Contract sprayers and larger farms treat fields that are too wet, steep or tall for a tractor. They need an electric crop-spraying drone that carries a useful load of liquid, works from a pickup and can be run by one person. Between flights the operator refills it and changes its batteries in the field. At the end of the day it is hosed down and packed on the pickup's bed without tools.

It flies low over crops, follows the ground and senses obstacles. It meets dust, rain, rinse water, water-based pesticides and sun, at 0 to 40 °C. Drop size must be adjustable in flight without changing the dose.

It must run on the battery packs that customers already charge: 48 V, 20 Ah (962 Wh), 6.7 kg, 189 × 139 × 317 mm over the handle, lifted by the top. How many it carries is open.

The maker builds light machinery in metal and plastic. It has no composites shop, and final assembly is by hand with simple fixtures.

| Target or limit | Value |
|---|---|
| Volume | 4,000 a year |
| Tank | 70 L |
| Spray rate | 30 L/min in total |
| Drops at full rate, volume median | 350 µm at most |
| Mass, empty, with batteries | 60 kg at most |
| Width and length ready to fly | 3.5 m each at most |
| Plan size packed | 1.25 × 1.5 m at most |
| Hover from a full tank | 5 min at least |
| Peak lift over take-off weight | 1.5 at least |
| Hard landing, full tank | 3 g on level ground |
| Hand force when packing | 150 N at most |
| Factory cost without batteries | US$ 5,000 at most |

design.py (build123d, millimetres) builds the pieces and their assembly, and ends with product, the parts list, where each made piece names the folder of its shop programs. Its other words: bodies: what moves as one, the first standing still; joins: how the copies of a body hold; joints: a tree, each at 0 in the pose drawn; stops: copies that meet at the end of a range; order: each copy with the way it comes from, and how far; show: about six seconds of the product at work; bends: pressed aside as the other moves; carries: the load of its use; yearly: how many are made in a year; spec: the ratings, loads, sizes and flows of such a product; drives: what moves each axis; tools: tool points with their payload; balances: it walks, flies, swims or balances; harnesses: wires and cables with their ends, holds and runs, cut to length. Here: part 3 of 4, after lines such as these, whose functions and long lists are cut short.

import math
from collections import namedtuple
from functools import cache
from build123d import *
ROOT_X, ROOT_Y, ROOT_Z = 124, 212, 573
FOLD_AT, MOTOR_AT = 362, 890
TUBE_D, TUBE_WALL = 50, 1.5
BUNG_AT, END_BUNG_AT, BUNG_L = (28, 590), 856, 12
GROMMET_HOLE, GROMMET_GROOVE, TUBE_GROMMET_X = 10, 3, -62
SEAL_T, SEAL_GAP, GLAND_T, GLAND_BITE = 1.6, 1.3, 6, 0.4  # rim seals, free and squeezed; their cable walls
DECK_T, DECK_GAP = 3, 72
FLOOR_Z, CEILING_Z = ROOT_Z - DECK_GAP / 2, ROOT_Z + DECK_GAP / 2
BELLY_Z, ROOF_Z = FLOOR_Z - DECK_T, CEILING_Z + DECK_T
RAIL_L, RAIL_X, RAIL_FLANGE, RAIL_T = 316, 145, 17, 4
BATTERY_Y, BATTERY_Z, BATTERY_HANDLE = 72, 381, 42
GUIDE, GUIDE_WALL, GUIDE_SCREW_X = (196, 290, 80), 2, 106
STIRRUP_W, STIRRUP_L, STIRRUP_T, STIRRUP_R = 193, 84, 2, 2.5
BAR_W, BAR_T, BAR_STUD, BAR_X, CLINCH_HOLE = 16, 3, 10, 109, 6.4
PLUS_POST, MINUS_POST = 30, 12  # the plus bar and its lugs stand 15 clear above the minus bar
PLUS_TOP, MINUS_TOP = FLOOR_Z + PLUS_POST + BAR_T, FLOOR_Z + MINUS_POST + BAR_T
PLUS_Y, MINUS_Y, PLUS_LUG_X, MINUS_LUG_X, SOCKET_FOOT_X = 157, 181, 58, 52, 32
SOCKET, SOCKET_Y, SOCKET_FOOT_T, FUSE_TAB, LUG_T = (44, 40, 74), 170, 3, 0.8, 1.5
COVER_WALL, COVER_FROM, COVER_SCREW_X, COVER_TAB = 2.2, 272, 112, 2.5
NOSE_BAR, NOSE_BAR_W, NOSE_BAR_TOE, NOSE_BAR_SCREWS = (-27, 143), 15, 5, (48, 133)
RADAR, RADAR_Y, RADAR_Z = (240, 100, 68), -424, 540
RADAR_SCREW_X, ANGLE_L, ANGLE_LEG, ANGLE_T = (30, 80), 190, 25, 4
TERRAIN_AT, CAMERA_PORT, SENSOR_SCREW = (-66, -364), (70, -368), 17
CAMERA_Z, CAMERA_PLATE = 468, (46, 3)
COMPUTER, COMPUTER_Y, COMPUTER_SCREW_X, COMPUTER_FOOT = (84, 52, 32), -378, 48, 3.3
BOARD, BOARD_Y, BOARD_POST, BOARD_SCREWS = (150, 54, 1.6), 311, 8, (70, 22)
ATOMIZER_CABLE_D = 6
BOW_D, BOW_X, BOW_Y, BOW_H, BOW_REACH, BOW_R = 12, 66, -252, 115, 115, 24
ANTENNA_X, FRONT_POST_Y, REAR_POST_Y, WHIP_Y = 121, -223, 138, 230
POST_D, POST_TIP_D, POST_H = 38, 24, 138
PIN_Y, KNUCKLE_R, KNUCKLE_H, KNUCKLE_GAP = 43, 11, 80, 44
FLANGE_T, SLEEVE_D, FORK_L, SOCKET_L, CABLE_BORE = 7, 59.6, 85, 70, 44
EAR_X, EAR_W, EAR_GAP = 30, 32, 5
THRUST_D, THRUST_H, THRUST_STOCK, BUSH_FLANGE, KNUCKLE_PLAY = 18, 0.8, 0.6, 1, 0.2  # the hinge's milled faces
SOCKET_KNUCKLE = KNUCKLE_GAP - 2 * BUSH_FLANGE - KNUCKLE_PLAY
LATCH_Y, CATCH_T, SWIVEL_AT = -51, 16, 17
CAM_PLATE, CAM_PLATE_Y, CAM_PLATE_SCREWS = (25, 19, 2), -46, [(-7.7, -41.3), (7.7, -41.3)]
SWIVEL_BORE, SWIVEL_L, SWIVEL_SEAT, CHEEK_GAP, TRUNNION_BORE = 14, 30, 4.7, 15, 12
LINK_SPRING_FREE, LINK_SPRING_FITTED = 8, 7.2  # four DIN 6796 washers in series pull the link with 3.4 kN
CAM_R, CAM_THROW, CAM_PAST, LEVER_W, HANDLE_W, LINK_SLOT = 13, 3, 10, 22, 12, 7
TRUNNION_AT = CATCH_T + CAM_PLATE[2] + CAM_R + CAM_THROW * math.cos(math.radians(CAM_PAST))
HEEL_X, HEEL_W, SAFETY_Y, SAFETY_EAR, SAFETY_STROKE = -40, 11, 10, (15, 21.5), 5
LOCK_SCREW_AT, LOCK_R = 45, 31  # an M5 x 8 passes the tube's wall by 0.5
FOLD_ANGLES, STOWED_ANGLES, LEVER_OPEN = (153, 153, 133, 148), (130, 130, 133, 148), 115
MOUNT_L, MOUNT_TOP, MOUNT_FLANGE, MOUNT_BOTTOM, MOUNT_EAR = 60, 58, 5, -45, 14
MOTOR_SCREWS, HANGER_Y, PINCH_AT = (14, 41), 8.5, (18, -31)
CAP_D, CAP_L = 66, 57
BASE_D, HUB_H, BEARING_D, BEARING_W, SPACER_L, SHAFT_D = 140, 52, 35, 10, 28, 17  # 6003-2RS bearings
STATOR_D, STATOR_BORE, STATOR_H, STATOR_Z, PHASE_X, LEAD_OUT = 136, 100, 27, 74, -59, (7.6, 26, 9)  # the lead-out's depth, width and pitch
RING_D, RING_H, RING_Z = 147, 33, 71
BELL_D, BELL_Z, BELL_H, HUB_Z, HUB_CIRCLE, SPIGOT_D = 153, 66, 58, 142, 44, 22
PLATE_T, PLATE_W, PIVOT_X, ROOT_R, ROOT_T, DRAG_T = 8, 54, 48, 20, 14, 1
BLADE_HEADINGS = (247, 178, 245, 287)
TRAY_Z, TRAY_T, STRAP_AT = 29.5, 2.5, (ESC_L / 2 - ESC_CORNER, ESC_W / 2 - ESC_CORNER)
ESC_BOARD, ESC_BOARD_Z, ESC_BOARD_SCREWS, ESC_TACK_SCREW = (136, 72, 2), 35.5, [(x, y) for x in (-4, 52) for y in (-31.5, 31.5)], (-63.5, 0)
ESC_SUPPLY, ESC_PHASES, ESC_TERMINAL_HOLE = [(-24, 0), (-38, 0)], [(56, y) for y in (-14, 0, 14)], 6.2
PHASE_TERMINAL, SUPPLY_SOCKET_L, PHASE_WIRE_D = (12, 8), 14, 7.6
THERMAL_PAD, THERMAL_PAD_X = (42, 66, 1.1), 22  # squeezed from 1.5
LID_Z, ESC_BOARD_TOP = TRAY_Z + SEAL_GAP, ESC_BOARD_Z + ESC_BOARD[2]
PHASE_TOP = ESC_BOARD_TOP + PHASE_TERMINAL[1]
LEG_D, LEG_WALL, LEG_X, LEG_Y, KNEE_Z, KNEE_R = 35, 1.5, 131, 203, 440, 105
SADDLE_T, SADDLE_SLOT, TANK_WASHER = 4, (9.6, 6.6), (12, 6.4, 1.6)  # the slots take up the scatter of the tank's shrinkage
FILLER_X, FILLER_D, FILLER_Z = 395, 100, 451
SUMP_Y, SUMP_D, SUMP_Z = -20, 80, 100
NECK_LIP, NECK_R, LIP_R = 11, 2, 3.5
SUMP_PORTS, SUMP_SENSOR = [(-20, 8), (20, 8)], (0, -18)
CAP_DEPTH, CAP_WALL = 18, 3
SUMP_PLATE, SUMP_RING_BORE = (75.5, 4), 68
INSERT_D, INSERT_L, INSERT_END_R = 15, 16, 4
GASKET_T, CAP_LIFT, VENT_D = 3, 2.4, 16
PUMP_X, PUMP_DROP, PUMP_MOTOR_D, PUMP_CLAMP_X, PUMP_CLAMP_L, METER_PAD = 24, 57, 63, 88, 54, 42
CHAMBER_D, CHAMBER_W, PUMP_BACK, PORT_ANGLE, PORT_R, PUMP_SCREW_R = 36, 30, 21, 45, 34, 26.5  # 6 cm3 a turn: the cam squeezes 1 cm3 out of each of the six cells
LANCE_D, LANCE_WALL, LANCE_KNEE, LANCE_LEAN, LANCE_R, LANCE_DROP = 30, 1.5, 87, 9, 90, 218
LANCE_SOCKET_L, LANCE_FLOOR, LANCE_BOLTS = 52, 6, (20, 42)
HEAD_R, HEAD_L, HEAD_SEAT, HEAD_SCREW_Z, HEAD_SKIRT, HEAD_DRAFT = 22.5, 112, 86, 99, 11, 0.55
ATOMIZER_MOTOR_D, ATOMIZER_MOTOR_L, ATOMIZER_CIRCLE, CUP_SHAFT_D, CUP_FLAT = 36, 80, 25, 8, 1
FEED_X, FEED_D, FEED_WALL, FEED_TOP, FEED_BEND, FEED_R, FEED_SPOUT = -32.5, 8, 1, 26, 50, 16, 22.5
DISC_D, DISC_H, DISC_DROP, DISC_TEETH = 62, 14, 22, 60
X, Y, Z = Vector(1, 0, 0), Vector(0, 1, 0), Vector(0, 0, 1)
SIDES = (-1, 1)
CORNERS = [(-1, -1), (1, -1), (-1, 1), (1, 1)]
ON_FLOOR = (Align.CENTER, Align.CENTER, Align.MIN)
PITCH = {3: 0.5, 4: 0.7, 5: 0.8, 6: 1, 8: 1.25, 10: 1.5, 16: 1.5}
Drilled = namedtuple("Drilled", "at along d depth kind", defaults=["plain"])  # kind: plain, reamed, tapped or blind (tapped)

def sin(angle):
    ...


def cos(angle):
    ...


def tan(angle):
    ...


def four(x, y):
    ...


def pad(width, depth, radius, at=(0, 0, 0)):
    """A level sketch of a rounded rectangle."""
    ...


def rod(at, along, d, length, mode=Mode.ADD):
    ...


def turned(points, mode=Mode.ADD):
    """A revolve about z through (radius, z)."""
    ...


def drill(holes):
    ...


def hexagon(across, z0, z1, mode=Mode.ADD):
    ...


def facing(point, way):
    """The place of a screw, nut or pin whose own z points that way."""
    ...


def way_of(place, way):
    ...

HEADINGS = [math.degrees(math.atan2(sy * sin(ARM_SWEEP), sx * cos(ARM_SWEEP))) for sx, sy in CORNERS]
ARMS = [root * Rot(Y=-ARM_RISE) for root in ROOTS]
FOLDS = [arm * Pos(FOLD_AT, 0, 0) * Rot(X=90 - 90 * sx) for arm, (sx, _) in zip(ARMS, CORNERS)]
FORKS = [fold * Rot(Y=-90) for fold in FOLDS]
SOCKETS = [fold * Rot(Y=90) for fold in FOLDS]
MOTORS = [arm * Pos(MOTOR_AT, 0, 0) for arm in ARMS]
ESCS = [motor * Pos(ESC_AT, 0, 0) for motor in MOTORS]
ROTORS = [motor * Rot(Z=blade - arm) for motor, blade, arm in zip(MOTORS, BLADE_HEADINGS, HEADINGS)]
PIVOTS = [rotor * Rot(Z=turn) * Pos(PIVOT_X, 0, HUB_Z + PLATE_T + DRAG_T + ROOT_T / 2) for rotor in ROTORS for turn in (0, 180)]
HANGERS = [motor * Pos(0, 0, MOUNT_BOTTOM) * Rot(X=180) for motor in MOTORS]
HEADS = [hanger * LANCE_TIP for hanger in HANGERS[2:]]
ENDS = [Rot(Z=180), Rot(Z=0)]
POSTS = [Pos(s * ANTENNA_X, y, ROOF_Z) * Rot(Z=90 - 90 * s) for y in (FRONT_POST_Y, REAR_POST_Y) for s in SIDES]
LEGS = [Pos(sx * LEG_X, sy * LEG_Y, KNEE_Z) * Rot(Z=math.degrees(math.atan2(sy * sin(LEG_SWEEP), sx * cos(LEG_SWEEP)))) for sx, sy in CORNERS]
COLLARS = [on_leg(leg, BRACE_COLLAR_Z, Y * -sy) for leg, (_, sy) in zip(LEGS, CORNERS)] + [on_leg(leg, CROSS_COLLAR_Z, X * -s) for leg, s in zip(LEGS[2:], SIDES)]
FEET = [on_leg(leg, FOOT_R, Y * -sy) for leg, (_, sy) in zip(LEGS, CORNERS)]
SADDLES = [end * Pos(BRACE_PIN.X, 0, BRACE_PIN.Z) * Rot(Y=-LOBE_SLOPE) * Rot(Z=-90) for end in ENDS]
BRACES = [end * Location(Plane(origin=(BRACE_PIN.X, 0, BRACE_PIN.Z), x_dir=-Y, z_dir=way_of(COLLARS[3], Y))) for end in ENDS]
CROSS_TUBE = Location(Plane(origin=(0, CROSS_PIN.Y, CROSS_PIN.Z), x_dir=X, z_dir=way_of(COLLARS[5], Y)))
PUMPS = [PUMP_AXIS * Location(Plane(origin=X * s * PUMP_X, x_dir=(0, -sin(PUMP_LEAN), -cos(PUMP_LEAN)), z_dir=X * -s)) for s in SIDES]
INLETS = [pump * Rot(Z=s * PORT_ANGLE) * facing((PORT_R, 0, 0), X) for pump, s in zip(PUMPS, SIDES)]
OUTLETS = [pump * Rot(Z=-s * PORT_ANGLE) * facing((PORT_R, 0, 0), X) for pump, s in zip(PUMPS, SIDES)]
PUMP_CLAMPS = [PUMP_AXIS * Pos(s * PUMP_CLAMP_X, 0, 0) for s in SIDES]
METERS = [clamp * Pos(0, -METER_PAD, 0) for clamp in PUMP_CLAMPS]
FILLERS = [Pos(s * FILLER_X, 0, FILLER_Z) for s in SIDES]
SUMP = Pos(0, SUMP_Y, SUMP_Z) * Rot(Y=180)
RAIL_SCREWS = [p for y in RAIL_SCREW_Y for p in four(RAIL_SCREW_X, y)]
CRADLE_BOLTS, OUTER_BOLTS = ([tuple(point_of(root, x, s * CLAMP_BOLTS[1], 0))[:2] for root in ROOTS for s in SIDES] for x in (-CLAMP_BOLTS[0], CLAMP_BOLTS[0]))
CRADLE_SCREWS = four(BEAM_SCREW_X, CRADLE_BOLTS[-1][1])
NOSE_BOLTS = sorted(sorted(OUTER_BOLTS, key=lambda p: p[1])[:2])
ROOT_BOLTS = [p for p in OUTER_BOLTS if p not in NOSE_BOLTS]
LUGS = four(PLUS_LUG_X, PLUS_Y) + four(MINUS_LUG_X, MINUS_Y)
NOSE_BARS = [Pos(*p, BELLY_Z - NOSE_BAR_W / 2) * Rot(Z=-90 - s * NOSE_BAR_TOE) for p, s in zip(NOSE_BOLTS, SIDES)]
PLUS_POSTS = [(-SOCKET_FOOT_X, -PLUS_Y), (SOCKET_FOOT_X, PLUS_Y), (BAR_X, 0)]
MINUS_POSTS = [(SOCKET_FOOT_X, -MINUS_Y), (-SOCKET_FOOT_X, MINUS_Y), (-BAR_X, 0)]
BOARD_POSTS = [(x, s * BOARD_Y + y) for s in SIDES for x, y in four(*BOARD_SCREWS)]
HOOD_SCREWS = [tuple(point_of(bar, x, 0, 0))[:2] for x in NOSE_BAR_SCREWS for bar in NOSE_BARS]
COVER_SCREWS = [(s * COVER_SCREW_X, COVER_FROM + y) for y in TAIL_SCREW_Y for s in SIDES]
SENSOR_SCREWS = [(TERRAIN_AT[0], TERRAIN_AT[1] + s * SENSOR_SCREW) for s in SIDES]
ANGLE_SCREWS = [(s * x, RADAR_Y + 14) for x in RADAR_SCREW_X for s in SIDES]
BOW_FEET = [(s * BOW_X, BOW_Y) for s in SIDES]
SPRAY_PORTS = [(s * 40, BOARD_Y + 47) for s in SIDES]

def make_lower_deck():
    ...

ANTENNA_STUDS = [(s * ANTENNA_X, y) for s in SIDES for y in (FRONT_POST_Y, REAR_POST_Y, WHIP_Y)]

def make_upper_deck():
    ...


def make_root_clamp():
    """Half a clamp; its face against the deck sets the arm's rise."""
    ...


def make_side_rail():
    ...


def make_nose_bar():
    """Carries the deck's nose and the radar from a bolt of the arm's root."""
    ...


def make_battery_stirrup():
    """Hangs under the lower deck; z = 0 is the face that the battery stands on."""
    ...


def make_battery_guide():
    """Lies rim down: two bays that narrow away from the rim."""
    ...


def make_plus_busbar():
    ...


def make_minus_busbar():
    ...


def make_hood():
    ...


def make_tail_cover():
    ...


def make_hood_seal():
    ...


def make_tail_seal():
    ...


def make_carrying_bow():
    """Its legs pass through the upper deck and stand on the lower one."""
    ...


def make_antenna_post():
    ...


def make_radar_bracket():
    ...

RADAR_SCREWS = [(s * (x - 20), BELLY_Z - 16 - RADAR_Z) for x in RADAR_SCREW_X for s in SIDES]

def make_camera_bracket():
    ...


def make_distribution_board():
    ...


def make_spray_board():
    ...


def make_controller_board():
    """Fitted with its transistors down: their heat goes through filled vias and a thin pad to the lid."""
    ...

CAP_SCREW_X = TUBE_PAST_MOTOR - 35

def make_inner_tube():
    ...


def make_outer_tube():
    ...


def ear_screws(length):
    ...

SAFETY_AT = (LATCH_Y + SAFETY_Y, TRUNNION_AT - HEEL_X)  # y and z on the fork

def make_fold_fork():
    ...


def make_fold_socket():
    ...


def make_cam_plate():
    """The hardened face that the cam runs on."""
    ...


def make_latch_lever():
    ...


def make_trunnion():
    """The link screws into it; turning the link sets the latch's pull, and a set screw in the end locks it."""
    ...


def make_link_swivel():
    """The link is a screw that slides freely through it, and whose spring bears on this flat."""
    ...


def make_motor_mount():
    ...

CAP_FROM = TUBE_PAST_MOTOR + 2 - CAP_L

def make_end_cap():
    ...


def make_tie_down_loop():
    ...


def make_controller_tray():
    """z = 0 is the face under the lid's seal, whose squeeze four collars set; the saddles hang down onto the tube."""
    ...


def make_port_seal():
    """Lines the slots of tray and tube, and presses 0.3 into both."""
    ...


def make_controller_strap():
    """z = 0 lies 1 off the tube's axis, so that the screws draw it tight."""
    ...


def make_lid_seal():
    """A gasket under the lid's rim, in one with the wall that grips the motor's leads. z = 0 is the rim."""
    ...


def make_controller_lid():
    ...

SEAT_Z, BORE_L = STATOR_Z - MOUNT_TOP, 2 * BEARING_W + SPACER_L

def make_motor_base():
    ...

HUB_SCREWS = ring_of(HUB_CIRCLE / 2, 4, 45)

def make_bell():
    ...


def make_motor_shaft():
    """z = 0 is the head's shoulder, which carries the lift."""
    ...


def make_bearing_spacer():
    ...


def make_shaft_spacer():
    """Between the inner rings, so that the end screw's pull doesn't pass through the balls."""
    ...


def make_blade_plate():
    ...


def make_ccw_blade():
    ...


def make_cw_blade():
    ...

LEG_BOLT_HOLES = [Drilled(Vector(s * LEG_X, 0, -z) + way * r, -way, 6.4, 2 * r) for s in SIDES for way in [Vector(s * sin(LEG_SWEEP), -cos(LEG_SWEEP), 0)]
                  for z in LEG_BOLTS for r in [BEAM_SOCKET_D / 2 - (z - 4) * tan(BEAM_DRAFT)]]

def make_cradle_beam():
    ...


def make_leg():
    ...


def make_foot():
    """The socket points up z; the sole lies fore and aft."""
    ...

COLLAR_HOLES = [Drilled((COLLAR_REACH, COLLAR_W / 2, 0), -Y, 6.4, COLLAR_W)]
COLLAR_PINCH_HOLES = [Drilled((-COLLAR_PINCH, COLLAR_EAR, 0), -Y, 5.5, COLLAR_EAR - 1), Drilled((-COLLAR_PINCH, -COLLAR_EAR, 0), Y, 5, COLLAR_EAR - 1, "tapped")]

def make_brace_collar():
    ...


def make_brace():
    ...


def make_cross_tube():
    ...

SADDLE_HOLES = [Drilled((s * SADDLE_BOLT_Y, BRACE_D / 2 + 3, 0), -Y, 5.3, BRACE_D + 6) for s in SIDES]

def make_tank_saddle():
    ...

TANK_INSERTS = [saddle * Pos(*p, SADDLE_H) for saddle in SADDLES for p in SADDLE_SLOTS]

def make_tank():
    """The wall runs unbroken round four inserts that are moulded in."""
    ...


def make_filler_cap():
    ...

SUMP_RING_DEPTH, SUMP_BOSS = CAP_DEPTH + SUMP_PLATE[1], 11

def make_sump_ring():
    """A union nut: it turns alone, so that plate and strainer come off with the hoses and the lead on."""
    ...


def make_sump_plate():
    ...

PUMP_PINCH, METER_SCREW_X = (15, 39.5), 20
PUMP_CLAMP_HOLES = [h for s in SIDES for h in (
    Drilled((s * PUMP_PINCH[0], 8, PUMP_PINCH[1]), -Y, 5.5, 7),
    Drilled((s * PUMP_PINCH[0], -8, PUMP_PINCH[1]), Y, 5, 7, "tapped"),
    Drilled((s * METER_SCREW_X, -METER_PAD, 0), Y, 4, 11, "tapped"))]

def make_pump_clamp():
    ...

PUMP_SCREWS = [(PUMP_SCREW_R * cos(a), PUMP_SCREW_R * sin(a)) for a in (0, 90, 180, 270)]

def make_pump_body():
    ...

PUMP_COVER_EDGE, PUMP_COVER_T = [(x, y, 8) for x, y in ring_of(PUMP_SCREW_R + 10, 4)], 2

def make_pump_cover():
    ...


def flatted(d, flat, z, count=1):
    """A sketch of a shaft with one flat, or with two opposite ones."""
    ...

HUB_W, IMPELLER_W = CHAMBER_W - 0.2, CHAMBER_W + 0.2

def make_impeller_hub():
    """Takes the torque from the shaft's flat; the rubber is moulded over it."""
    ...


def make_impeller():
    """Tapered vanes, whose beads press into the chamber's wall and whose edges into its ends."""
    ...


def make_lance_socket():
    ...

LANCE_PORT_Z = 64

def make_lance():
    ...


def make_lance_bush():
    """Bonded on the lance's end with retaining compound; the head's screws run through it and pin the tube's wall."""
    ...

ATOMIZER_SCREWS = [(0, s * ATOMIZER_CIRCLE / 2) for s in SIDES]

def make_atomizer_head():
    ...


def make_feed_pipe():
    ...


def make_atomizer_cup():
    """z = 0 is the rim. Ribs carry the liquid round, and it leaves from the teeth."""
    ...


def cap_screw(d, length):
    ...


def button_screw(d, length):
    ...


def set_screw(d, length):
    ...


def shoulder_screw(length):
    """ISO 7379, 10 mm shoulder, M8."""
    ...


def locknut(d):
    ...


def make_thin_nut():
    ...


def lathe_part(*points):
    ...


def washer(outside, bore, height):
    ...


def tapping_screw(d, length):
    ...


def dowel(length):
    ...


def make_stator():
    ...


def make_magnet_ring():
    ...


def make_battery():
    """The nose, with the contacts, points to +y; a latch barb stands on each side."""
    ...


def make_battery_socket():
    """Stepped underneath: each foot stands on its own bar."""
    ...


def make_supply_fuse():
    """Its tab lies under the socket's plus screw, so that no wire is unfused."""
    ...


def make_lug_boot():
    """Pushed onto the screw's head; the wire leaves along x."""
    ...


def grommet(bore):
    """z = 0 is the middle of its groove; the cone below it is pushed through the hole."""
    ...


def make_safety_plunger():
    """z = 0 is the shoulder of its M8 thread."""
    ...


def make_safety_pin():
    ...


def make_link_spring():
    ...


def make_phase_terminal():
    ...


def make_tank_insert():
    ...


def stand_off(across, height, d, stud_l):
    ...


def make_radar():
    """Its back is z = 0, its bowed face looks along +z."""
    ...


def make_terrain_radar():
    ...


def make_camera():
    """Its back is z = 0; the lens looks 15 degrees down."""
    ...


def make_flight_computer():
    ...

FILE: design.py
def make_antenna():
    with BuildPart() as part:
        turned([(0, -9), (3, -9), (3, 0), (16.7, 0), (16.7, 12), (8, 12), (8, POST_H - 10), (0, POST_H - 10)])
        rod((17, 0, 6), -X, 3, 7, Mode.SUBTRACT)
    return part.part


BARB_L, ELBOW_H, ELBOW_L = 30, 21, 36
STUD_BORE = 9.5  # of a polypropylene fitting with an M16 x 1.5 stud: 2.3 of wall under the thread


def hose_barb(d):
    with BuildPart() as part:
        turned([(0, -8), (8, -8), (8, 0), (d / 2, 5), (d / 2, BARB_L), (0, BARB_L)] if d < 16 else [(0, -8), (8, -8), (8, BARB_L), (0, BARB_L)])
        hexagon(19, 0, 5)
        hexagon(d + 8, 12, BARB_L)
        rod((0, 0, -8), Z, min(d - 2, STUD_BORE), BARB_L + 8, Mode.SUBTRACT)
    return part.part


def make_sump_elbow():
    with BuildPart() as part:
        rod((0, 0, -9), Z, 16, 9)
        rod((0, 0, 0), Z, 20, ELBOW_H + 10)
        rod((0, 0, ELBOW_H), Y, 16, ELBOW_L)
        rod((0, ELBOW_L, ELBOW_H), -Y, 25, 16)
        rod((0, 0, -9), Z, STUD_BORE, 14, Mode.SUBTRACT)
        rod((0, 0, 5), Z, 12, ELBOW_H + 2, Mode.SUBTRACT)
        rod((0, 0, ELBOW_H), Y, STUD_BORE, ELBOW_L, Mode.SUBTRACT)
    return part.part


def strainer(neck, depth, play):
    """A basket whose rim lies on the neck at z = 0, inside the gasket; the sump's is a push fit, so that it stays while the plate goes on."""
    r, rim, top = (neck - play) / 2 - NECK_LIP, neck / 2 - 7.5, CAP_LIFT - 0.4
    with BuildPart() as part:
        turned([(0, -depth), (r - 5, -depth), (r, 0), (rim, 0), (rim, top), (r - 1.2, top), (r - 6.2, 1.2 - depth), (0, 1.2 - depth)])
        with Locations((0, 0, -depth / 2)), PolarLocations(r, 8):
            Box(20, r / 2, depth - 10, mode=Mode.SUBTRACT)  # mesh spans these windows
    return part.part


METER_HALF, METER_Y = 45, -15


def make_flow_meter():
    with BuildPart() as part:
        extrude(pad(28, 28, 5, (0, METER_Y, -22)), 44)
        Box(2 * METER_SCREW_X + 10, 3, 12, align=(Align.CENTER, Align.MAX, Align.CENTER))
        rod((0, METER_Y, -METER_HALF), Z, 19, 2 * METER_HALF)
        drill([Drilled((0, METER_Y, -METER_HALF), Z, 8, 2 * METER_HALF)] + [Drilled((s * METER_SCREW_X, 0, 0), -Y, 4.5, 3) for s in SIDES])
    return part.part


PUMP_MOTOR_L = 92


def make_pump_motor():
    r = PUMP_MOTOR_D / 2
    with BuildPart() as part:
        turned([(4.03, 0), (r, 0), (r, -PUMP_MOTOR_L, 2), (0, -PUMP_MOTOR_L), (0, -60), (4.03, -60)])
        drill([Drilled((*p, 0), -Z, 4, 12) for p in PUMP_SCREWS])
    return part.part


def make_pump_shaft():
    with BuildPart() as part:
        rod((0, 0, -60), Z, 8, 60 + PUMP_BACK - CHAMBER_W / 2)
        extrude(flatted(8, 1, 0), PUMP_BACK + CHAMBER_W / 2 - 1)
    return part.part


def make_atomizer_motor():
    r, bore = ATOMIZER_MOTOR_D / 2, CUP_SHAFT_D / 2 + 0.03
    with BuildPart() as part:
        turned([(bore, 0), (r, 0), (r, ATOMIZER_MOTOR_L), (0, ATOMIZER_MOTOR_L), (0, 60), (bore, 60)])
        drill([Drilled((*p, 0), Z, 3, 7) for p in ATOMIZER_SCREWS])
    return part.part


def make_atomizer_shaft():
    """Its two flats drive the cup and leave it in balance."""
    with BuildPart() as part:
        rod((0, 0, 60), -Z, CUP_SHAFT_D, 54 + DISC_DROP)
        extrude(flatted(CUP_SHAFT_D, CUP_FLAT, 6 - DISC_DROP, 2), -12)
        rod((0, 0, -DISC_DROP - 6), Z, 3, 9, Mode.SUBTRACT)
    return part.part


VALVE_Z, VALVE_L = 14, 56


def make_drip_valve():
    with BuildPart() as part:
        turned([(0, 0), (7, 0), (7, 12), (9, 14), (9, VALVE_L), (0, VALVE_L)])
        rod((0, 0, 30), -X, 16, 20)
        rod((0, 0, 0), Z, 6.4, VALVE_L, Mode.SUBTRACT)
        rod((0, 0, 0), Z, FEED_D - 0.1, FEED_TOP - VALVE_Z, Mode.SUBTRACT)
    return part.part


def copies(shape, frames, *places):
    """One copy at each place in each frame."""
    return [frame * place * shape for frame in frames for place in places or [Location()]]


def level(points, z, way=Z):
    return [facing((x, y, z), way) for x, y in points]


def heads(holes):
    return [facing(h.at, -Vector(h.along)) for h in holes]


def tails(holes):
    return [facing(Vector(h.at) + Vector(h.along) * h.depth, h.along) for h in holes]


EAR_SEATS = [Rot(Y=90 * ear) * facing((ear * EAR_X, (z - 2) * tan(0.6) - EAR_W / 2, z), -Y) for length, ear in ((FORK_L, -1), (SOCKET_L, 1)) for z in ear_screws(length)]
BEAMS = [end * Pos(0, LEG_Y, BELLY_Z) for end in ENDS]
FOLD_PINS = [arm * Pos(FOLD_AT, sx * PIN_Y, 0) for arm, (sx, _) in zip(ARMS, CORNERS)]
BEARINGS = [Pos(0, 0, MOUNT_TOP + BORE_L - BEARING_W), Pos(0, 0, MOUNT_TOP)]
BLADE_STACK, BLADE_BOLT_L = ROOT_T + 2 * (DRAG_T + PLATE_T), 30  # the bolt's shoulder is shorter than the stack, so that its nut sets the drag
TOP_PLATE_Z = HUB_Z + BLADE_STACK - PLATE_T
BOARD_Z = FLOOR_Z + BOARD_POST
COVERS = [end * Pos(0, COVER_FROM, FLOOR_Z + SEAL_GAP) for end in ENDS]

LUG_SEATS = [Pos(*p, z) * Rot(Z=math.degrees(math.atan2(sy * sin(angle), sx * cos(angle))))
             for lugs, z, angle in ((LUGS[:4], PLUS_TOP, 32), (LUGS[4:], MINUS_TOP, 14)) for p, (sx, sy) in zip(lugs, CORNERS)]
FUSES = [end * Pos(SOCKET_FOOT_X, PLUS_Y, PLUS_TOP + SOCKET_FOOT_T) for end in ENDS]
CAMERA = Pos(0, RADAR_Y + ANGLE_T, CAMERA_Z) * Rot(X=90)
CAMERA_GROMMET = Pos(*CAMERA_PORT, BELLY_Z + DECK_T / 2)
TUBE_GROMMETS = [motor * facing((TUBE_GROMMET_X, 0, (GROMMET_GROOVE - TUBE_D) / 2), -Z) for motor in MOTORS]
LANCE_GROMMETS = [hanger * facing(((GROMMET_GROOVE - LANCE_D) / 2, 0, LANCE_PORT_Z), -X) for hanger in HANGERS[2:]]
SAFETIES = [fork * facing((SAFETY_EAR[1], *SAFETY_AT), X) for fork in FORKS]
COLLAR_BOLTS = [collar * Rot(X=0 if way_of(collar, Y).Z > 0 else 180) for collar in COLLARS]
SUMP_FACE = SUMP * Pos(0, 0, CAP_LIFT)
ELBOWS = [SUMP_FACE * Pos(*p, SUMP_BOSS) for p in SUMP_PORTS[::-1]]
LEVEL_SENSOR = SUMP_FACE * Pos(*SUMP_SENSOR, SUMP_BOSS)

if __name__ == "__main__":
    assembly = Compound(children=[
        Pos(0, 0, BELLY_Z) * make_lower_deck(),  # Lower deck-1
        Pos(0, 0, CEILING_Z) * make_upper_deck(),  # Upper deck-1
        *copies(make_root_clamp(), ARMS, Rot(Y=180), Rot(Y=0)),  # Root clamp
        *copies(dowel(8), ARMS, facing((0, 0, -21), -Z), facing((0, 0, 21), Z)),  # Root dowel
        *copies(cap_screw(6, 90), level(ROOT_BOLTS, ROOF_Z)),  # Root bolt
        *copies(cap_screw(6, 90), level(CRADLE_BOLTS, ROOF_Z)),  # Cradle bolt
        *copies(make_nose_bar(), NOSE_BARS),  # Nose bar
        *copies(cap_screw(6, 100), level(NOSE_BOLTS, ROOF_Z)),  # Nose bolt
        *copies(locknut(6), level(ROOT_BOLTS, BELLY_Z, -Z) + level(NOSE_BOLTS, BELLY_Z - NOSE_BAR_W, -Z)),  # Root nut
        *copies(make_side_rail(), ENDS, Pos(RAIL_X, 0, ROOT_Z) * Rot(Z=90)),  # Side rail
        *copies(button_screw(4, 8), level(RAIL_SCREWS, ROOF_Z)),  # Rail screw
        *copies(button_screw(4, 10), level(RAIL_SCREWS, BELLY_Z - STIRRUP_T, -Z)),  # Stirrup screw
        *copies(make_battery_stirrup(), ENDS, Pos(0, BATTERY_Y, BATTERY_Z)),  # Battery stirrup
        Pos(0, 0, ROOF_Z + 3) * Rot(Y=180) * make_battery_guide(),  # Battery guide-1
        *copies(button_screw(3, 6), level(four(GUIDE_SCREW_X, BATTERY_Y), ROOF_Z + 3)),  # Guide screw
        *copies(make_battery(), ENDS, Pos(0, BATTERY_Y, BATTERY_Z)),  # Battery
        *copies(stand_off(12, PLUS_POST, 5, BAR_STUD), level(PLUS_POSTS, FLOOR_Z)),  # Plus insulator
        *copies(stand_off(12, MINUS_POST, 5, BAR_STUD), level(MINUS_POSTS, FLOOR_Z)),  # Minus insulator
        *copies(locknut(5), level(PLUS_POSTS + MINUS_POSTS, BELLY_Z, -Z)),  # Insulator nut
        Pos(0, 0, PLUS_TOP - BAR_T) * make_plus_busbar(),  # Plus busbar-1
        Pos(0, 0, MINUS_TOP - BAR_T) * make_minus_busbar(),  # Minus busbar-1
        *copies(make_battery_socket(), ENDS, Pos(0, SOCKET_Y, MINUS_TOP)),  # Battery socket
        FUSES[0] * make_supply_fuse(),  # Supply fuse-1
        FUSES[1] * make_supply_fuse(),  # Spray fuse-1
        *copies(cap_screw(5, 12), level(PLUS_POSTS[:2], PLUS_TOP) + level(MINUS_POSTS[:2], MINUS_TOP), Pos(0, 0, SOCKET_FOOT_T + FUSE_TAB)),  # Socket screw
        *copies(button_screw(5, 8), level(PLUS_POSTS[2:], PLUS_TOP) + level(MINUS_POSTS[2:], MINUS_TOP)),  # Busbar screw
        *copies(button_screw(5, 8), LUG_SEATS, Pos(0, 0, LUG_T)),  # Terminal screw
        *copies(lathe_part((2.5, -0.9), (3.2, -0.9), (3.2, 0), (4.35, 0), (4.35, 2), (2.5, 2)), LUG_SEATS, facing((0, 0, -BAR_T), -Z)),  # Terminal nut
        *copies(make_lug_boot(), LUG_SEATS),  # Lug boot
        *copies(stand_off(5, BOARD_POST, 3, 4), level(BOARD_POSTS, FLOOR_Z)),  # Board post
        Rot(Z=180) * Pos(0, BOARD_Y, BOARD_Z) * make_distribution_board(),  # Distribution board-1
        Pos(0, BOARD_Y, BOARD_Z) * make_spray_board(),  # Spray board-1
        *copies(button_screw(3, 6), level(BOARD_POSTS, BOARD_Z + BOARD[2])),  # Board screw
        Pos(0, COMPUTER_Y, FLOOR_Z) * make_flight_computer(),  # Flight computer-1
        *copies(button_screw(3, 6), level([(s * COMPUTER_SCREW_X, COMPUTER_Y) for s in SIDES], FLOOR_Z + COMPUTER_FOOT)),  # Computer screw
        Pos(0, RADAR_Y, BELLY_Z) * Rot(Y=180) * make_radar_bracket(),  # Radar bracket-1
        *copies(button_screw(4, 8), level(ANGLE_SCREWS, FLOOR_Z)),  # Bracket screw
        Pos(0, RADAR_Y, RADAR_Z) * Rot(X=90) * make_radar(),  # Radar-1
        *copies(button_screw(4, 12), [facing((x, RADAR_Y + ANGLE_T, RADAR_Z + z), Y) for x, z in RADAR_SCREWS[2:]]),  # Radar screw
        Pos(*TERRAIN_AT, BELLY_Z) * Rot(Y=180) * make_terrain_radar(),  # Terrain radar-1
        *copies(button_screw(4, 8), level(SENSOR_SCREWS, FLOOR_Z)),  # Sensor screw
        CAMERA * Pos(0, 0, -CAMERA_PLATE[1]) * make_camera_bracket(),  # Camera bracket-1
        *copies(button_screw(4, 16), [facing((x, RADAR_Y + ANGLE_T + CAMERA_PLATE[1], RADAR_Z + z), Y) for x, z in RADAR_SCREWS[:2]]),  # Camera bracket screw
        CAMERA * make_camera(),  # Camera-1
        *copies(button_screw(4, 8), [CAMERA], *level([(s * SENSOR_SCREW, 0) for s in SIDES], -CAMERA_PLATE[1], -Z)),  # Camera screw
        CAMERA_GROMMET * grommet(2.8),  # Camera grommet-1
        COVERS[0] * make_hood_seal(),  # Hood seal-1
        COVERS[1] * make_tail_seal(),  # Tail seal-1
        COVERS[0] * make_hood(),  # Hood-1
        COVERS[1] * make_tail_cover(),  # Tail cover-1
        *copies(button_screw(4, 16), level(HOOD_SCREWS, FLOOR_Z + SEAL_GAP + COVER_TAB)),  # Hood screw
        *copies(button_screw(3, 8), level(COVER_SCREWS, FLOOR_Z + SEAL_GAP + COVER_TAB)),  # Cover screw
        Pos(0, BOW_Y, FLOOR_Z) * make_carrying_bow(),  # Carrying bow-1
        *copies(button_screw(5, 12), level(BOW_FEET, BELLY_Z, -Z)),  # Bow screw
        *copies(make_antenna(), POSTS),  # Antenna
        *copies(make_antenna_post(), POSTS),  # Antenna post
        *copies(button_screw(3, 6), POSTS, facing((POST_D / 2 - 0.08, 0, 6), X)),  # Post screw
        *copies(lathe_part((0, -9), (3, -9), (3, 0), (12, 0), (11, 40), (8, 50), (7, 134, 5), (0, 134)), level([(s * ANTENNA_X, WHIP_Y) for s in SIDES], ROOF_Z)),  # Whip antenna
        *copies(make_thin_nut(), level(ANTENNA_STUDS, CEILING_Z, -Z)),  # Antenna nut
        *copies(lathe_part((0, -5), (5.6, -5), (6.7, -3), (6.1, -3), (6.1, 0), (8, 0), (7, 1.5), (0, 1.5)), level(CRADLE_SCREWS + LUGS, ROOF_Z)),  # Blanking plug
        *copies(lathe_part((4.6, -2), (13, -2), (13, 0), (11, 0), (11, DECK_T), (13, DECK_T), (13, DECK_T + 2), (4.6, DECK_T + 2)), level(SPRAY_PORTS, BELLY_Z)),  # Deck grommet

        *copies(make_inner_tube(), ARMS),  # Inner tube
        *copies(make_outer_tube(), MOTORS),  # Outer tube
        *copies(washer(TUBE_D - 2 * TUBE_WALL + 0.3, 15, BUNG_L), ARMS, *[facing((x - BUNG_L / 2, 0, 0), X) for x in BUNG_AT]),  # Cable bung
        *copies(washer(TUBE_D - 2 * TUBE_WALL + 0.3, 0, BUNG_L), ARMS, facing((END_BUNG_AT - BUNG_L / 2, 0, 0), X)),  # End bung
        *copies(grommet(0), TUBE_GROMMETS[:2]),  # Blind grommet
        *copies(grommet(ATOMIZER_CABLE_D), TUBE_GROMMETS[2:]),  # Tube grommet
        *copies(make_fold_fork(), FORKS),  # Fold fork
        *copies(make_fold_socket(), SOCKETS),  # Fold socket
        *copies(cap_screw(5, 30), FOLDS, *EAR_SEATS),  # Ear screw
        *copies(button_screw(5, 8), FOLDS, *[Pos(s * LOCK_SCREW_AT, 0, LOCK_R) for s in SIDES]),  # Lock screw
        *copies(lathe_part((5.01, -14), (6.04, -14), (6.04, 0), (9, 0), (9, BUSH_FLANGE), (5.01, BUSH_FLANGE)), FOLD_PINS, *[facing(Z * s * SOCKET_KNUCKLE / 2, Z * s) for s in SIDES]),  # Fold bush
        *copies(shoulder_screw(KNUCKLE_H), FOLD_PINS, Pos(0, 0, KNUCKLE_H / 2)),  # Fold pin
        *copies(locknut(8), FOLD_PINS, facing((0, 0, -KNUCKLE_H / 2), -Z)),  # Fold nut
        *copies(make_link_swivel(), FOLDS, Pos(SWIVEL_AT, LATCH_Y, 0)),  # Link swivel
        *copies(make_link_spring(), FOLDS, facing((SWIVEL_AT + SWIVEL_SEAT, LATCH_Y, 0), X)),  # Link spring
        *copies(cap_screw(6, 70), FOLDS, facing((SWIVEL_AT + SWIVEL_SEAT + LINK_SPRING_FITTED, LATCH_Y, 0), X)),  # Latch link
        *copies(set_screw(4, 8), FOLDS, Pos(-TRUNNION_AT, LATCH_Y, LEVER_W / 2)),  # Link set screw
        *copies(make_trunnion(), FOLDS, Pos(-TRUNNION_AT, LATCH_Y, 0)),  # Trunnion
        *copies(make_latch_lever(), FOLDS, Pos(-TRUNNION_AT, LATCH_Y, 0)),  # Latch lever
        *copies(make_cam_plate(), FORKS, Pos(0, 0, CATCH_T)),  # Cam plate
        *copies(button_screw(3, 8), FORKS, *level(CAM_PLATE_SCREWS, CATCH_T + CAM_PLATE[2])),  # Cam plate screw
        *copies(make_safety_plunger(), SAFETIES),  # Safety plunger
        *copies(make_safety_pin(), SAFETIES),  # Safety pin
        *copies(make_motor_mount(), MOTORS),  # Motor mount
        *copies(cap_screw(6, 30), MOTORS, *[facing((s * PINCH_AT[0], -MOUNT_EAR, PINCH_AT[1]), -Y) for s in SIDES]),  # Pinch screw
        *copies(cap_screw(5, 70), MOTORS, facing((0, -29.5, 0), -Y)),  # Mount bolt
        *copies(locknut(5), MOTORS, facing((0, 29.5, 0), Y)),  # Mount nut
        *copies(make_end_cap(), MOTORS, Pos(CAP_FROM, 0, 0) * Rot(Y=90)),  # End cap
        *copies(tapping_screw(3.9, 13), MOTORS, *[facing((CAP_SCREW_X, s * (CAP_D / 2 - 0.3), 0), Y * s) for s in SIDES]),  # End cap screw
        *copies(make_tie_down_loop(), HANGERS[:2]),  # Tie-down loop
        *copies(cap_screw(4, 12), [at * Pos(0, 0, LANCE_FLOOR if k > 1 else 4.02) for k, at in enumerate(HANGERS)], *level([(0, s * HANGER_Y) for s in SIDES], 0)),  # Hanger screw

        *copies(make_controller_tray(), ESCS, Pos(0, 0, TRAY_Z)),  # Controller tray
        *copies(make_port_seal(), ESCS, Pos(0, 0, TRAY_Z)),  # Port seal
        *copies(make_controller_board(), ESCS, Pos(0, 0, ESC_BOARD_TOP) * Rot(X=180)),  # Controller board
        *copies(make_phase_terminal(), ESCS, *level(ESC_PHASES, ESC_BOARD_TOP)),  # Phase terminal
        *copies(button_screw(5, 8), ESCS, *level(ESC_PHASES, PHASE_TOP + LUG_T)),  # Phase screw
        *copies(lathe_part((0, -2.5), (3, -2.5), (3, 0), (5, 0), (5, SUPPLY_SOCKET_L), (4, SUPPLY_SOCKET_L), (4, 2), (0, 2)), ESCS, *level(ESC_SUPPLY, ESC_BOARD_Z, -Z)),  # Supply socket
        *copies(tapping_screw(2.9, 6.5), ESCS, Pos(*ESC_TACK_SCREW, ESC_BOARD_TOP)),  # Controller screw
        *copies(make_lid_seal(), ESCS, Pos(0, 0, LID_Z)),  # Lid seal
        *copies(make_controller_lid(), ESCS, Pos(0, 0, LID_Z)),  # Controller lid
        *copies(Box(*THERMAL_PAD, align=ON_FLOOR), ESCS, Pos(THERMAL_PAD_X, 0, ESC_BOARD_TOP)),  # Thermal pad
        *copies(cap_screw(3, 16), ESCS, *level(ESC_BOARD_SCREWS, TRAY_Z - TRAY_T, -Z)),  # Lid screw
        *copies(make_controller_strap(), ESCS, *[Pos(s * STRAP_AT[0], 0, -1) * Rot(X=180) * Rot(Z=90) for s in SIDES]),  # Controller strap
        *copies(cap_screw(4, 55), ESCS, *level(four(*STRAP_AT), -17, -Z)),  # Strap screw

        *copies(make_motor_base(), MOTORS, Pos(0, 0, MOUNT_TOP)),  # Motor base
        *copies(cap_screw(6, 16), MOTORS, *level(four(*MOTOR_SCREWS), MOUNT_TOP - MOUNT_FLANGE, -Z)),  # Motor screw
        *copies(make_stator(), MOTORS, Pos(0, 0, STATOR_Z)),  # Stator
        *copies(washer(BEARING_D, 23.4, BEARING_W), MOTORS, *BEARINGS),  # Bearing outer ring
        *copies(washer(22.8, SHAFT_D, BEARING_W), MOTORS, *BEARINGS),  # Bearing inner ring
        *copies(make_bearing_spacer(), MOTORS, Pos(0, 0, MOUNT_TOP + BEARING_W)),  # Bearing spacer
        *copies(make_shaft_spacer(), MOTORS, Pos(0, 0, MOUNT_TOP + BEARING_W)),  # Shaft spacer
        *copies(make_bell(), ROTORS, Pos(0, 0, BELL_Z)),  # Bell
        *copies(make_magnet_ring(), ROTORS, Pos(0, 0, RING_Z)),  # Magnet ring
        *copies(make_motor_shaft(), ROTORS, Pos(0, 0, HUB_Z)),  # Motor shaft
        *copies(washer(20, 10.5, 2), ROTORS, Pos(0, 0, MOUNT_TOP - 2)),  # Shaft washer
        *copies(button_screw(10, 16), ROTORS, facing((0, 0, MOUNT_TOP - 2), -Z)),  # Shaft screw
        *copies(make_blade_plate(), ROTORS, Pos(0, 0, HUB_Z), Pos(0, 0, TOP_PLATE_Z)),  # Blade plate
        *copies(button_screw(6, 20), ROTORS, *level(HUB_SCREWS, HUB_Z + PLATE_T)),  # Hub screw
        *copies(make_cw_blade(), PIVOTS[:2] + PIVOTS[6:]),  # CW blade
        *copies(make_ccw_blade(), PIVOTS[2:6]),  # CCW blade
        *copies(washer(12, 10.02, ROOT_T), PIVOTS, Pos(0, 0, -ROOT_T / 2)),  # Blade bush
        *copies(washer(2 * ROOT_R, 10.2, DRAG_T), PIVOTS, Pos(0, 0, -ROOT_T / 2 - DRAG_T), Pos(0, 0, ROOT_T / 2)),  # Drag washer
        *copies(shoulder_screw(BLADE_BOLT_L), PIVOTS, Pos(0, 0, BLADE_STACK / 2)),  # Blade bolt
        *copies(locknut(8), PIVOTS, facing((0, 0, -BLADE_STACK / 2), -Z)),  # Blade nut

        *copies(make_cradle_beam(), BEAMS),  # Cradle beam
        *copies(cap_screw(6, 16), level(CRADLE_SCREWS, FLOOR_Z)),  # Cradle screw
        *copies(make_leg(), LEGS),  # Leg
        *copies(cap_screw(6, 55), BEAMS, *tails(LEG_BOLT_HOLES)),  # Leg bolt
        *copies(locknut(6), BEAMS, *heads(LEG_BOLT_HOLES)),  # Leg nut
        *copies(make_foot(), FEET),  # Foot
        *copies(make_brace_collar(), COLLARS),  # Brace collar
        *copies(cap_screw(5, 25), COLLARS, *heads(COLLAR_PINCH_HOLES[:1])),  # Collar screw
        *copies(cap_screw(6, 35), COLLAR_BOLTS, *heads(COLLAR_HOLES)),  # Collar bolt
        *copies(locknut(6), COLLAR_BOLTS, *tails(COLLAR_HOLES)),  # Collar nut
        *copies(make_brace(), BRACES),  # Brace
        CROSS_TUBE * make_cross_tube(),  # Cross tube-1
        *copies(make_tank_saddle(), SADDLES),  # Tank saddle
        *copies(cap_screw(5, 35), SADDLES, *heads(SADDLE_HOLES)),  # Saddle bolt
        *copies(locknut(5), SADDLES, *tails(SADDLE_HOLES)),  # Saddle nut
        Location() * make_tank(),  # Tank-1
        *copies(make_tank_insert(), TANK_INSERTS),  # Tank insert
        *copies(washer(*TANK_WASHER), TANK_INSERTS, facing((0, 0, -SADDLE_T), -Z)),  # Tank washer
        *copies(cap_screw(6, 16), TANK_INSERTS, facing((0, 0, -SADDLE_T - TANK_WASHER[2]), -Z)),  # Tank screw
        *copies(strainer(FILLER_D, 70, 0.3), FILLERS),  # Filler strainer
        *copies(washer(FILLER_D - 5, FILLER_D - 14, GASKET_T), FILLERS),  # Filler gasket
        *copies(make_filler_cap(), FILLERS, Pos(0, 0, CAP_LIFT)),  # Filler cap
        *copies(lathe_part((5, -6), (7.6, -6), (9, -3), (8.2, -3), (8.2, 0), (13, 0), (12, 2.5), (5, 2.5)), FILLERS, Pos(0, 0, CAP_LIFT + CAP_WALL)),  # Vent valve
        SUMP * strainer(SUMP_D, 55, -0.14),  # Sump strainer-1
        SUMP * washer(SUMP_D - 5, SUMP_D - 14, GASKET_T),  # Sump gasket-1
        SUMP_FACE * make_sump_plate(),  # Sump plate-1
        SUMP_FACE * Pos(0, 0, SUMP_PLATE[1]) * make_sump_ring(),  # Sump ring-1
        *copies(make_sump_elbow(), ELBOWS),  # Sump elbow
        LEVEL_SENSOR * lathe_part((0, -10), (5, -10), (5, 0), (9, 0), (9, 30), (6, 36), (0, 36)),  # Level sensor-1

        *copies(make_pump_clamp(), PUMP_CLAMPS),  # Pump clamp
        *copies(cap_screw(5, 16), PUMP_CLAMPS, *heads(PUMP_CLAMP_HOLES[::3])),  # Pump clamp screw
        *copies(make_flow_meter(), METERS),  # Flow meter
        *copies(button_screw(4, 10), METERS, *[facing((s * METER_SCREW_X, -3, 0), -Y) for s in SIDES]),  # Meter screw
        *copies(make_pump_motor(), PUMPS, Pos(0, 0, -PUMP_BACK)),  # Pump motor
        *copies(make_pump_shaft(), PUMPS, Pos(0, 0, -PUMP_BACK)),  # Pump shaft
        *copies(make_pump_body(), PUMPS),  # Pump body
        *copies(washer(16.2, 8, 4), PUMPS, Pos(0, 0, 0.5 - PUMP_BACK)),  # Shaft seal
        *copies(make_impeller(), PUMPS, Pos(0, 0, -HUB_W / 2)),  # Impeller
        *copies(make_impeller_hub(), PUMPS, Pos(0, 0, -HUB_W / 2)),  # Impeller hub
        *copies(Torus(19.75, 0.75), PUMPS, Pos(0, 0, CHAMBER_W / 2 - 0.4)),  # Pump O-ring
        *copies(make_pump_cover(), PUMPS, Pos(0, 0, CHAMBER_W / 2)),  # Pump cover
        *copies(button_screw(4, 45), PUMPS, *level(PUMP_SCREWS, CHAMBER_W / 2 + PUMP_COVER_T)),  # Pump screw
        *copies(hose_barb(16), INLETS),  # Inlet union
        *copies(hose_barb(10), OUTLETS),  # Outlet union

        *copies(make_lance_socket(), HANGERS[2:]),  # Lance socket
        *copies(make_lance(), HANGERS[2:]),  # Lance
        *copies(grommet(ATOMIZER_CABLE_D), LANCE_GROMMETS),  # Lance grommet
        *copies(cap_screw(4, 45), HANGERS[2:], *[facing((0, 19 - (z - 6) * tan(0.6), z), Y) for z in LANCE_BOLTS]),  # Lance bolt
        *copies(locknut(4), HANGERS[2:], *[facing((0, (z - 6) * tan(0.6) - 19, z), -Y) for z in LANCE_BOLTS]),  # Lance nut
        *copies(make_lance_bush(), HEADS, Pos(0, 0, HEAD_SEAT)),  # Lance bush
        *copies(make_atomizer_head(), HEADS),  # Atomizer head
        *copies(button_screw(4, 10), HEADS, *[facing((0, s * (HEAD_R - HEAD_SCREW_Z * tan(HEAD_DRAFT)), HEAD_SCREW_Z), Y * s) for s in SIDES]),  # Head screw
        *copies(make_atomizer_motor(), HEADS, Pos(0, 0, 3)),  # Atomizer motor
        *copies(make_atomizer_shaft(), HEADS, Pos(0, 0, 3)),  # Atomizer shaft
        *copies(cap_screw(3, 8), HEADS, *level(ATOMIZER_SCREWS, 0, -Z)),  # Atomizer screw
        *copies(make_atomizer_cup(), HEADS, Pos(0, 0, -DISC_DROP)),  # Atomizer cup
        *copies(cap_screw(3, 10), HEADS, facing((0, 0, -DISC_DROP - 6), -Z)),  # Cup screw
        *copies(make_feed_pipe(), HEADS, Pos(FEED_X, 0, 0)),  # Feed pipe
        *copies(make_drip_valve(), HEADS, Pos(FEED_X, 0, VALVE_Z)),  # Drip valve
    ])


# Parts list

def thread(d, start, end, male=False, pitch=None):
    return {"male": male, "d": d, "pitch": pitch or PITCH[d], "from": list(start), "to": list(end)}

def tapped(d, points, z0, z1):
    return [thread(d, (*p, z0), (*p, z1)) for p in points]


def bought(name, material, finish, grams, threads=(), **more):
    return {"bought": name, "material": material, "finish": finish, "grams": grams, **({"threads": list(threads)} if threads else {}), **more}


def stud(d, length):
    return [thread(d, (0, 0, 0), (0, 0, -length), True)]


ANODISED, POWDER, BLACK = "#1d2224 anodised aluminium", "#23282c paint", "#1b1f21 plastic"
MADE = [
    ("aluminium 6061-T6", ANODISED, ["Lower deck", "Upper deck", "Root clamp", "Side rail", "Nose bar", "Radar bracket", "Camera bracket", "Motor mount", "Leg", "Brace collar", "Brace", "Cross tube",
                                     "Tank saddle", "Pump clamp", "Lance", "Lance bush", "Carrying bow", "Blade plate"]),
    ("aluminium 7075-T6", ANODISED, ["Inner tube", "Outer tube"]),
    ("aluminium 5052-H32", ANODISED, ["Battery stirrup"]),
    ("aluminium 6061-T6", "aluminium", ["Bearing spacer", "Shaft spacer"]),
    ("aluminium A380", POWDER, ["Cradle beam", "Controller lid", "Motor base", "Bell", "Lance socket", "Atomizer head"]),
    ("aluminium A356", ANODISED, ["Fold fork", "Fold socket"]),  # heat-treated to T6 after casting
    ("stainless steel 303", "stainless steel", ["Trunnion", "Link swivel"]),
    ("stainless steel 420", "stainless steel", ["Motor shaft", "Latch lever", "Cam plate"]),
    ("stainless steel 316", "stainless steel", ["Pump cover", "Feed pipe"]),
    ("copper", "tin", ["Plus busbar", "Minus busbar"]),
    ("PA6-GF30", BLACK, ["Battery guide", "End cap", "Tie-down loop", "Controller tray", "Controller strap", "CW blade", "CCW blade", "Impeller hub"]),
    ("PP-GF30", BLACK, ["Pump body"]),
    ("ASA", "#3d2026 plastic", ["Hood"]),
    ("ASA", BLACK, ["Tail cover", "Antenna post"]),
    ("PP", BLACK, ["Filler cap", "Sump ring", "Sump plate"]),
    ("acetal (POM)", BLACK, ["Atomizer cup"]),
    ("HDPE", "#ece8e2 plastic", ["Tank"]),
    ("rubber EPDM", "black rubber", ["Foot", "Hood seal", "Tail seal", "Lid seal", "Port seal"]),
    ("rubber NBR", "black rubber", ["Impeller"]),
    ("FR4", "green", ["Distribution board", "Spray board", "Controller board"]),
]
STAINLESS = {
    "ISO4762 M6x100": ["Nose bolt"], "ISO4762 M6x90": ["Root bolt", "Cradle bolt"], "ISO4762 M6x70": ["Latch link"], "ISO4762 M6x55": ["Leg bolt"], "ISO4762 M6x35": ["Collar bolt"], "ISO4762 M6x30": ["Pinch screw"],
    "ISO4762 M6x16": ["Motor screw", "Cradle screw", "Tank screw"], "ISO4762 M5x70": ["Mount bolt"], "ISO4762 M5x35": ["Saddle bolt"], "ISO4762 M5x30": ["Ear screw"],
    "ISO4762 M5x25": ["Collar screw"], "ISO4762 M5x16": ["Pump clamp screw"], "ISO4762 M5x12": ["Socket screw"], "ISO4762 M4x55": ["Strap screw"], "ISO4762 M4x45": ["Lance bolt"], "ISO4762 M4x12": ["Hanger screw"],
    "ISO4762 M3x16": ["Lid screw"], "ISO4762 M3x10": ["Cup screw"], "ISO4762 M3x8": ["Atomizer screw"], "ISO7380 M10x16": ["Shaft screw"], "ISO7380 M6x20": ["Hub screw"], "ISO7380 M5x12": ["Bow screw"],
    "ISO7380 M5x8": ["Busbar screw", "Terminal screw", "Phase screw", "Lock screw"], "ISO7380 M4x45": ["Pump screw"], "ISO7380 M4x16": ["Hood screw", "Camera bracket screw"], "ISO7380 M4x12": ["Radar screw"],
    "ISO7380 M4x10": ["Stirrup screw", "Meter screw", "Head screw"], "ISO7380 M4x8": ["Rail screw", "Bracket screw", "Sensor screw", "Camera screw"], "ISO4026 M4x8": ["Link set screw"],
    "ISO7380 M3x8": ["Cover screw", "Cam plate screw"], "ISO7380 M3x6": ["Guide screw", "Computer screw", "Board screw", "Post screw"],
    "TAPPING 2.9x6.5": ["Controller screw"], "TAPPING 3.9x13": ["End cap screw"],
    "ISO7040 M8": ["Fold nut", "Blade nut"], "ISO7040 M6": ["Root nut", "Leg nut", "Collar nut"], "ISO7040 M5": ["Insulator nut", "Mount nut", "Saddle nut"], "ISO10511 M4": ["Lance nut"], "ISO4035 M6": ["Antenna nut"],
    "ISO7089 M6": ["Tank washer"],
}
STANDARD = {f"{size} stainless{' with locking patch' * size.startswith(('ISO4762', 'ISO7380', 'ISO4026'))}": names for size, names in STAINLESS.items()} | {
    "ISO7089 M10": ["Shaft washer"], "ISO2338 6x8": ["Root dowel"], "CLINCH M5": ["Terminal nut"], "BEARING 6003": ["Bearing outer ring", "Bearing inner ring"], "ORING 38x1.5": ["Pump O-ring"],
}
LIFT_MOTOR = "frameless outrunner motor 136 x 27, 36 slots, 42 poles, 65 rpm/V, 48 V 4.7 kW"
PUMP_MOTOR, ATOMIZER_MOTOR = "sealed brushless motor 63 x 92 with driver, 48 V 160 W 3000 rpm", "sealed brushless motor 36 x 80 with driver, 48 V 350 W, 0.3 Nm up to 11000 rpm, top speed 16000 rpm"
PLUNGER = "spring index plunger M8 with pull knob, pin 5, stroke 5, stainless"
pieces = {name: {"folder": name.lower().replace(" ", "_").replace("-", "_"), "material": material, "finish": finish} for material, finish, names in MADE for name in names}
pieces |= {name: {"bought": standard} | ({"material": "stainless steel 304"} if "stainless" in standard else {}) for standard, names in STANDARD.items() for name in names}
pieces |= {
    "Battery": bought("lithium battery pack 13S 48 V 20 Ah 962 Wh with protection board, fuse, switch, thermistor and latches", "PC", "#6f777c plastic", 6700),
    "Battery socket": bought("blade battery socket 2-pole 60 V 250 A with CAN pins", "PBT-GF30 V0", BLACK, 150),
    **{f"{pole} insulator": bought(f"busbar standoff insulator M5 x {h}, male-female", "PBT-GF30 V0", "#8c2a1c plastic", grams, stud(5, BAR_STUD) + tapped(5, [(0, 0)], h, h - 7.5))
       for pole, h, grams in (("Plus", PLUS_POST, 9), ("Minus", MINUS_POST, 5))},
    "Supply fuse": bought("sealed bolt-on fuse holder with blade fuse 20 A 58 V and AWG14 lead", "PBT-GF30 V0", BLACK, 14),
    "Spray fuse": bought("sealed bolt-on fuse holder with blade fuse 30 A 58 V and AWG12 lead", "PBT-GF30 V0", BLACK, 16),
    "Lug boot": bought("insulating boot for an M5 lug, 16 mm2", "silicone", "black rubber", 2),
    "Phase terminal": bought("solder-in board terminal M5, 12 x 12 x 8, 160 A", "copper", "tin", 9, tapped(5, [(0, 0)], PHASE_TERMINAL[1], 0.2)),
    "Supply socket": bought("solder-in socket for an 8 mm bullet plug, 150 A", "copper", "gold", 5),
    "Board post": bought("hexagon spacer M3 x 8, male-female", "brass C360", "brass", 1.3, stud(3, 4) + tapped(3, [(0, 0)], BOARD_POST, BOARD_POST - 5.5)),
    "Flight computer": bought("sealed flight computer 12 V 10 W with two IMUs, barometer, RTK receiver and radios", "aluminium A380", "aluminium", 220),
    "Radar": bought("imaging radar 12 V 8 W, 1.5 to 100 m", "PC", "#2c383a plastic", 520, tapped(4, RADAR_SCREWS, 0, 11)),
    "Terrain radar": bought("terrain radar 12 V 2 W", "PC", "#2c383a plastic", 85, tapped(4, [(0, s * SENSOR_SCREW) for s in SIDES], 0, 7)),
    "Camera": bought("pilot camera, USB 5 V 2 W", "PC", BLACK, 60, tapped(4, [(s * SENSOR_SCREW, 0) for s in SIDES], 0, 7)),
    "Antenna": bought("helix antenna element with M6 stud and coax lead", "PC", "copper", 30, stud(6, 9) + [thread(3, (16.7, 0, 6), (10, 0, 6))]),
    "Whip antenna": bought("4G whip antenna with M6 stud and coax lead", "ABS", BLACK, 25, stud(6, 9)),
    "Blanking plug": bought("blanking plug for a 12 mm hole", "rubber EPDM", "black rubber", 0.8),
    "Deck grommet": bought("split cable grommet 9 for a 22 mm hole", "rubber EPDM", "black rubber", 2),
    "Cable bung": bought("cable bung for a 47 mm bore and a 15 mm bundle", "foam", "black rubber", 3),
    "End bung": bought("blind bung for a 47 mm bore", "foam", "black rubber", 3),
    "Blind grommet": bought("blind grommet for a 10 mm hole", "rubber EPDM", "black rubber", 0.6),
    **{name: bought(f"cable grommet {bore} for a 10 mm hole", "rubber EPDM", "black rubber", 0.5) for name, bore in (("Tube grommet", ATOMIZER_CABLE_D), ("Lance grommet", ATOMIZER_CABLE_D), ("Camera grommet", 2.8))},
    "Link spring": bought(f"stack of four conical spring washers DIN 6796 M6 in series, free length {LINK_SPRING_FREE}", "stainless spring steel 301", "stainless steel", 5.7),
    "Safety plunger": bought(PLUNGER, "stainless steel 303", "stainless steel", 6, stud(8, 10)),
    "Safety pin": bought(PLUNGER, "stainless steel 303", BLACK, 5),
    "Fold pin": bought("shoulder screw ISO 7379 10 x 80, M8, A2", "stainless steel 304", "stainless steel", 64, [thread(8, (0, 0, -KNUCKLE_H), (0, 0, -KNUCKLE_H - 13), True)]),
    "Blade bolt": bought(f"shoulder screw ISO 7379 10 x {BLADE_BOLT_L}, M8, 12.9, zinc flake", "alloy steel 42CrMo4", "zinc steel", 33, [thread(8, (0, 0, -BLADE_BOLT_L), (0, 0, -BLADE_BOLT_L - 13), True)]),
    "Fold bush": bought("flanged polymer plain bush 10 x 12 x 15", "acetal (POM)", "dark grey plastic", 1),
    "Blade bush": bought("plain bush 10 x 12 x 14", "phosphor bronze", "bronze", 4),
    "Drag washer": bought("PTFE washer 10 x 40 x 1", "PTFE", "white plastic", 2.5),
    "Thermal pad": bought("self-adhesive thermal putty pad 42 x 66 x 1.5, 8 W/mK", "silicone", "grey rubber", 13),
    "Stator": bought(LIFT_MOTOR, "electrical steel M270-35A", "copper", 1150),
    "Magnet ring": bought(LIFT_MOTOR, "mild steel S235", "nickel", 430),
    "Tank insert": bought("blind knurled mould-in insert M6, 15 x 16, for rotational moulding", "stainless steel 303", "stainless steel", 18, tapped(6, [(0, 0)], 0, INSERT_L - 2)),
    "Filler strainer": bought("basket strainer 20 mesh for a 100 neck", "PP", "white plastic", 25),
    "Sump strainer": bought("basket strainer 50 mesh for an 80 neck", "PP", "white plastic", 14),
    "Filler gasket": bought("flat gasket 86 x 95 x 3, EPDM", "rubber EPDM", "black rubber", 6),
    "Sump gasket": bought("flat gasket 66 x 75 x 3, EPDM", "rubber EPDM", "black rubber", 4),
    "Vent valve": bought("push-in vent valve for a 16 mm hole", "rubber EPDM", "black rubber", 2),
    "Sump elbow": bought("swivel elbow M16 x 1.5 with O-ring and union nut for 16 mm hose", "PP", BLACK, 12, stud(16, 9)),
    "Inlet union": bought("hose union M16 x 1.5 with O-ring for 16 mm hose", "PP", BLACK, 10, stud(16, 8)),
    "Outlet union": bought("hose union M16 x 1.5 with O-ring for 10 mm hose", "PP", BLACK, 7, stud(16, 8)),
    "Level sensor": bought("hydrostatic level sensor M10 with O-ring, 5 V, 0 to 5 kPa", "stainless steel 316", BLACK, 35, stud(10, 10)),
    "Flow meter": bought("flow meter 5 V, 0.5 to 20 L/min, with unions for 10 mm hose", "PP", BLACK, 60),
    "Pump motor": bought(PUMP_MOTOR, "aluminium 6061-T6", ANODISED, 540, tapped(4, PUMP_SCREWS, 0, -12)),
    "Pump shaft": bought(PUMP_MOTOR, "stainless steel 316", "stainless steel", 34),
    "Shaft seal": bought("rotary shaft seal 8 x 16 x 4, FKM", "rubber FKM", "black rubber", 1.5),
    "Atomizer motor": bought(ATOMIZER_MOTOR, "aluminium 6061-T6", ANODISED, 300, tapped(3, ATOMIZER_SCREWS, 0, 7)),
    "Atomizer shaft": bought(ATOMIZER_MOTOR, "stainless steel 316", "stainless steel", 34, tapped(3, [(0, 0)], -DISC_DROP - 6, 3 - DISC_DROP)),
    "Drip valve": bought("anti-drip diaphragm valve 0.2 bar, 10 mm hose union to 8 mm push-in", "PP", BLACK, 16),
}


def of(name, k=0, each=1):
    """The copies of a piece that belong to the k-th arm, blade or side."""
    return [f"{name}-{k * each + n + 1}" for n in range(each)]


def one(name, k=0):
    return f"{name}-{k + 1}"


def every(name, count):
    return of(name, 0, count)


def kit(k, **names_by_count):
    counts = {"ones": 1, "twos": 2, "threes": 3, "fours": 4}
    return [copy for word, names in names_by_count.items() for name in names for copy in of(name, k, counts[word])]


BLADES = of("CW blade", 0, 2) + every("CCW blade", 4) + of("CW blade", 1, 2)
ARM_GROMMETS = every("Blind grommet", 2) + every("Tube grommet", 2)
BUSBARS, SEALS, FUSE_HOLDERS = ["Plus busbar-1", "Minus busbar-1"], ["Hood seal-1", "Tail seal-1"], ["Supply fuse-1", "Spray fuse-1"]
ARM_NAMES, SIDE_NAMES = ["front left", "front right", "rear left", "rear right"], ["left", "right"]

# Mechanism

# Before an arm folds, each pair of blades is laid together and turned inboard.
PARK_HEADINGS, CLEAR_HEADING = (180, 180, 170, 159), 201
PARKED = {f"{arm} rotor": (heading + park - blade + 90) % 360 - 180 for arm, heading, park, blade in zip(ARM_NAMES, HEADINGS, PARK_HEADINGS, BLADE_HEADINGS)}
PARKED |= {f"{arm} blade {letter}": angle for arm in ARM_NAMES for letter, angle in (("a", 90), ("b", -90))}
CLEARED = {"front left": {"rear left rotor": PARKED["rear left rotor"] + CLEAR_HEADING - PARK_HEADINGS[2]},
           "rear left": {"rear right safety": SAFETY_STROKE, "rear right lever": LEVER_OPEN, "rear right link": 60, "rear right fold": STOWED_ANGLES[3]}}
bodies, joints, joins, stops, drives = {"frame": ["Lower deck-1"]}, [], [], [], []


def hinge(name, on, moves, place, **more):
    joints.append({"name": name, "type": "hinge", "on": on, "moves": moves, "at": place.position, "axis": way_of(place, Z), **more})
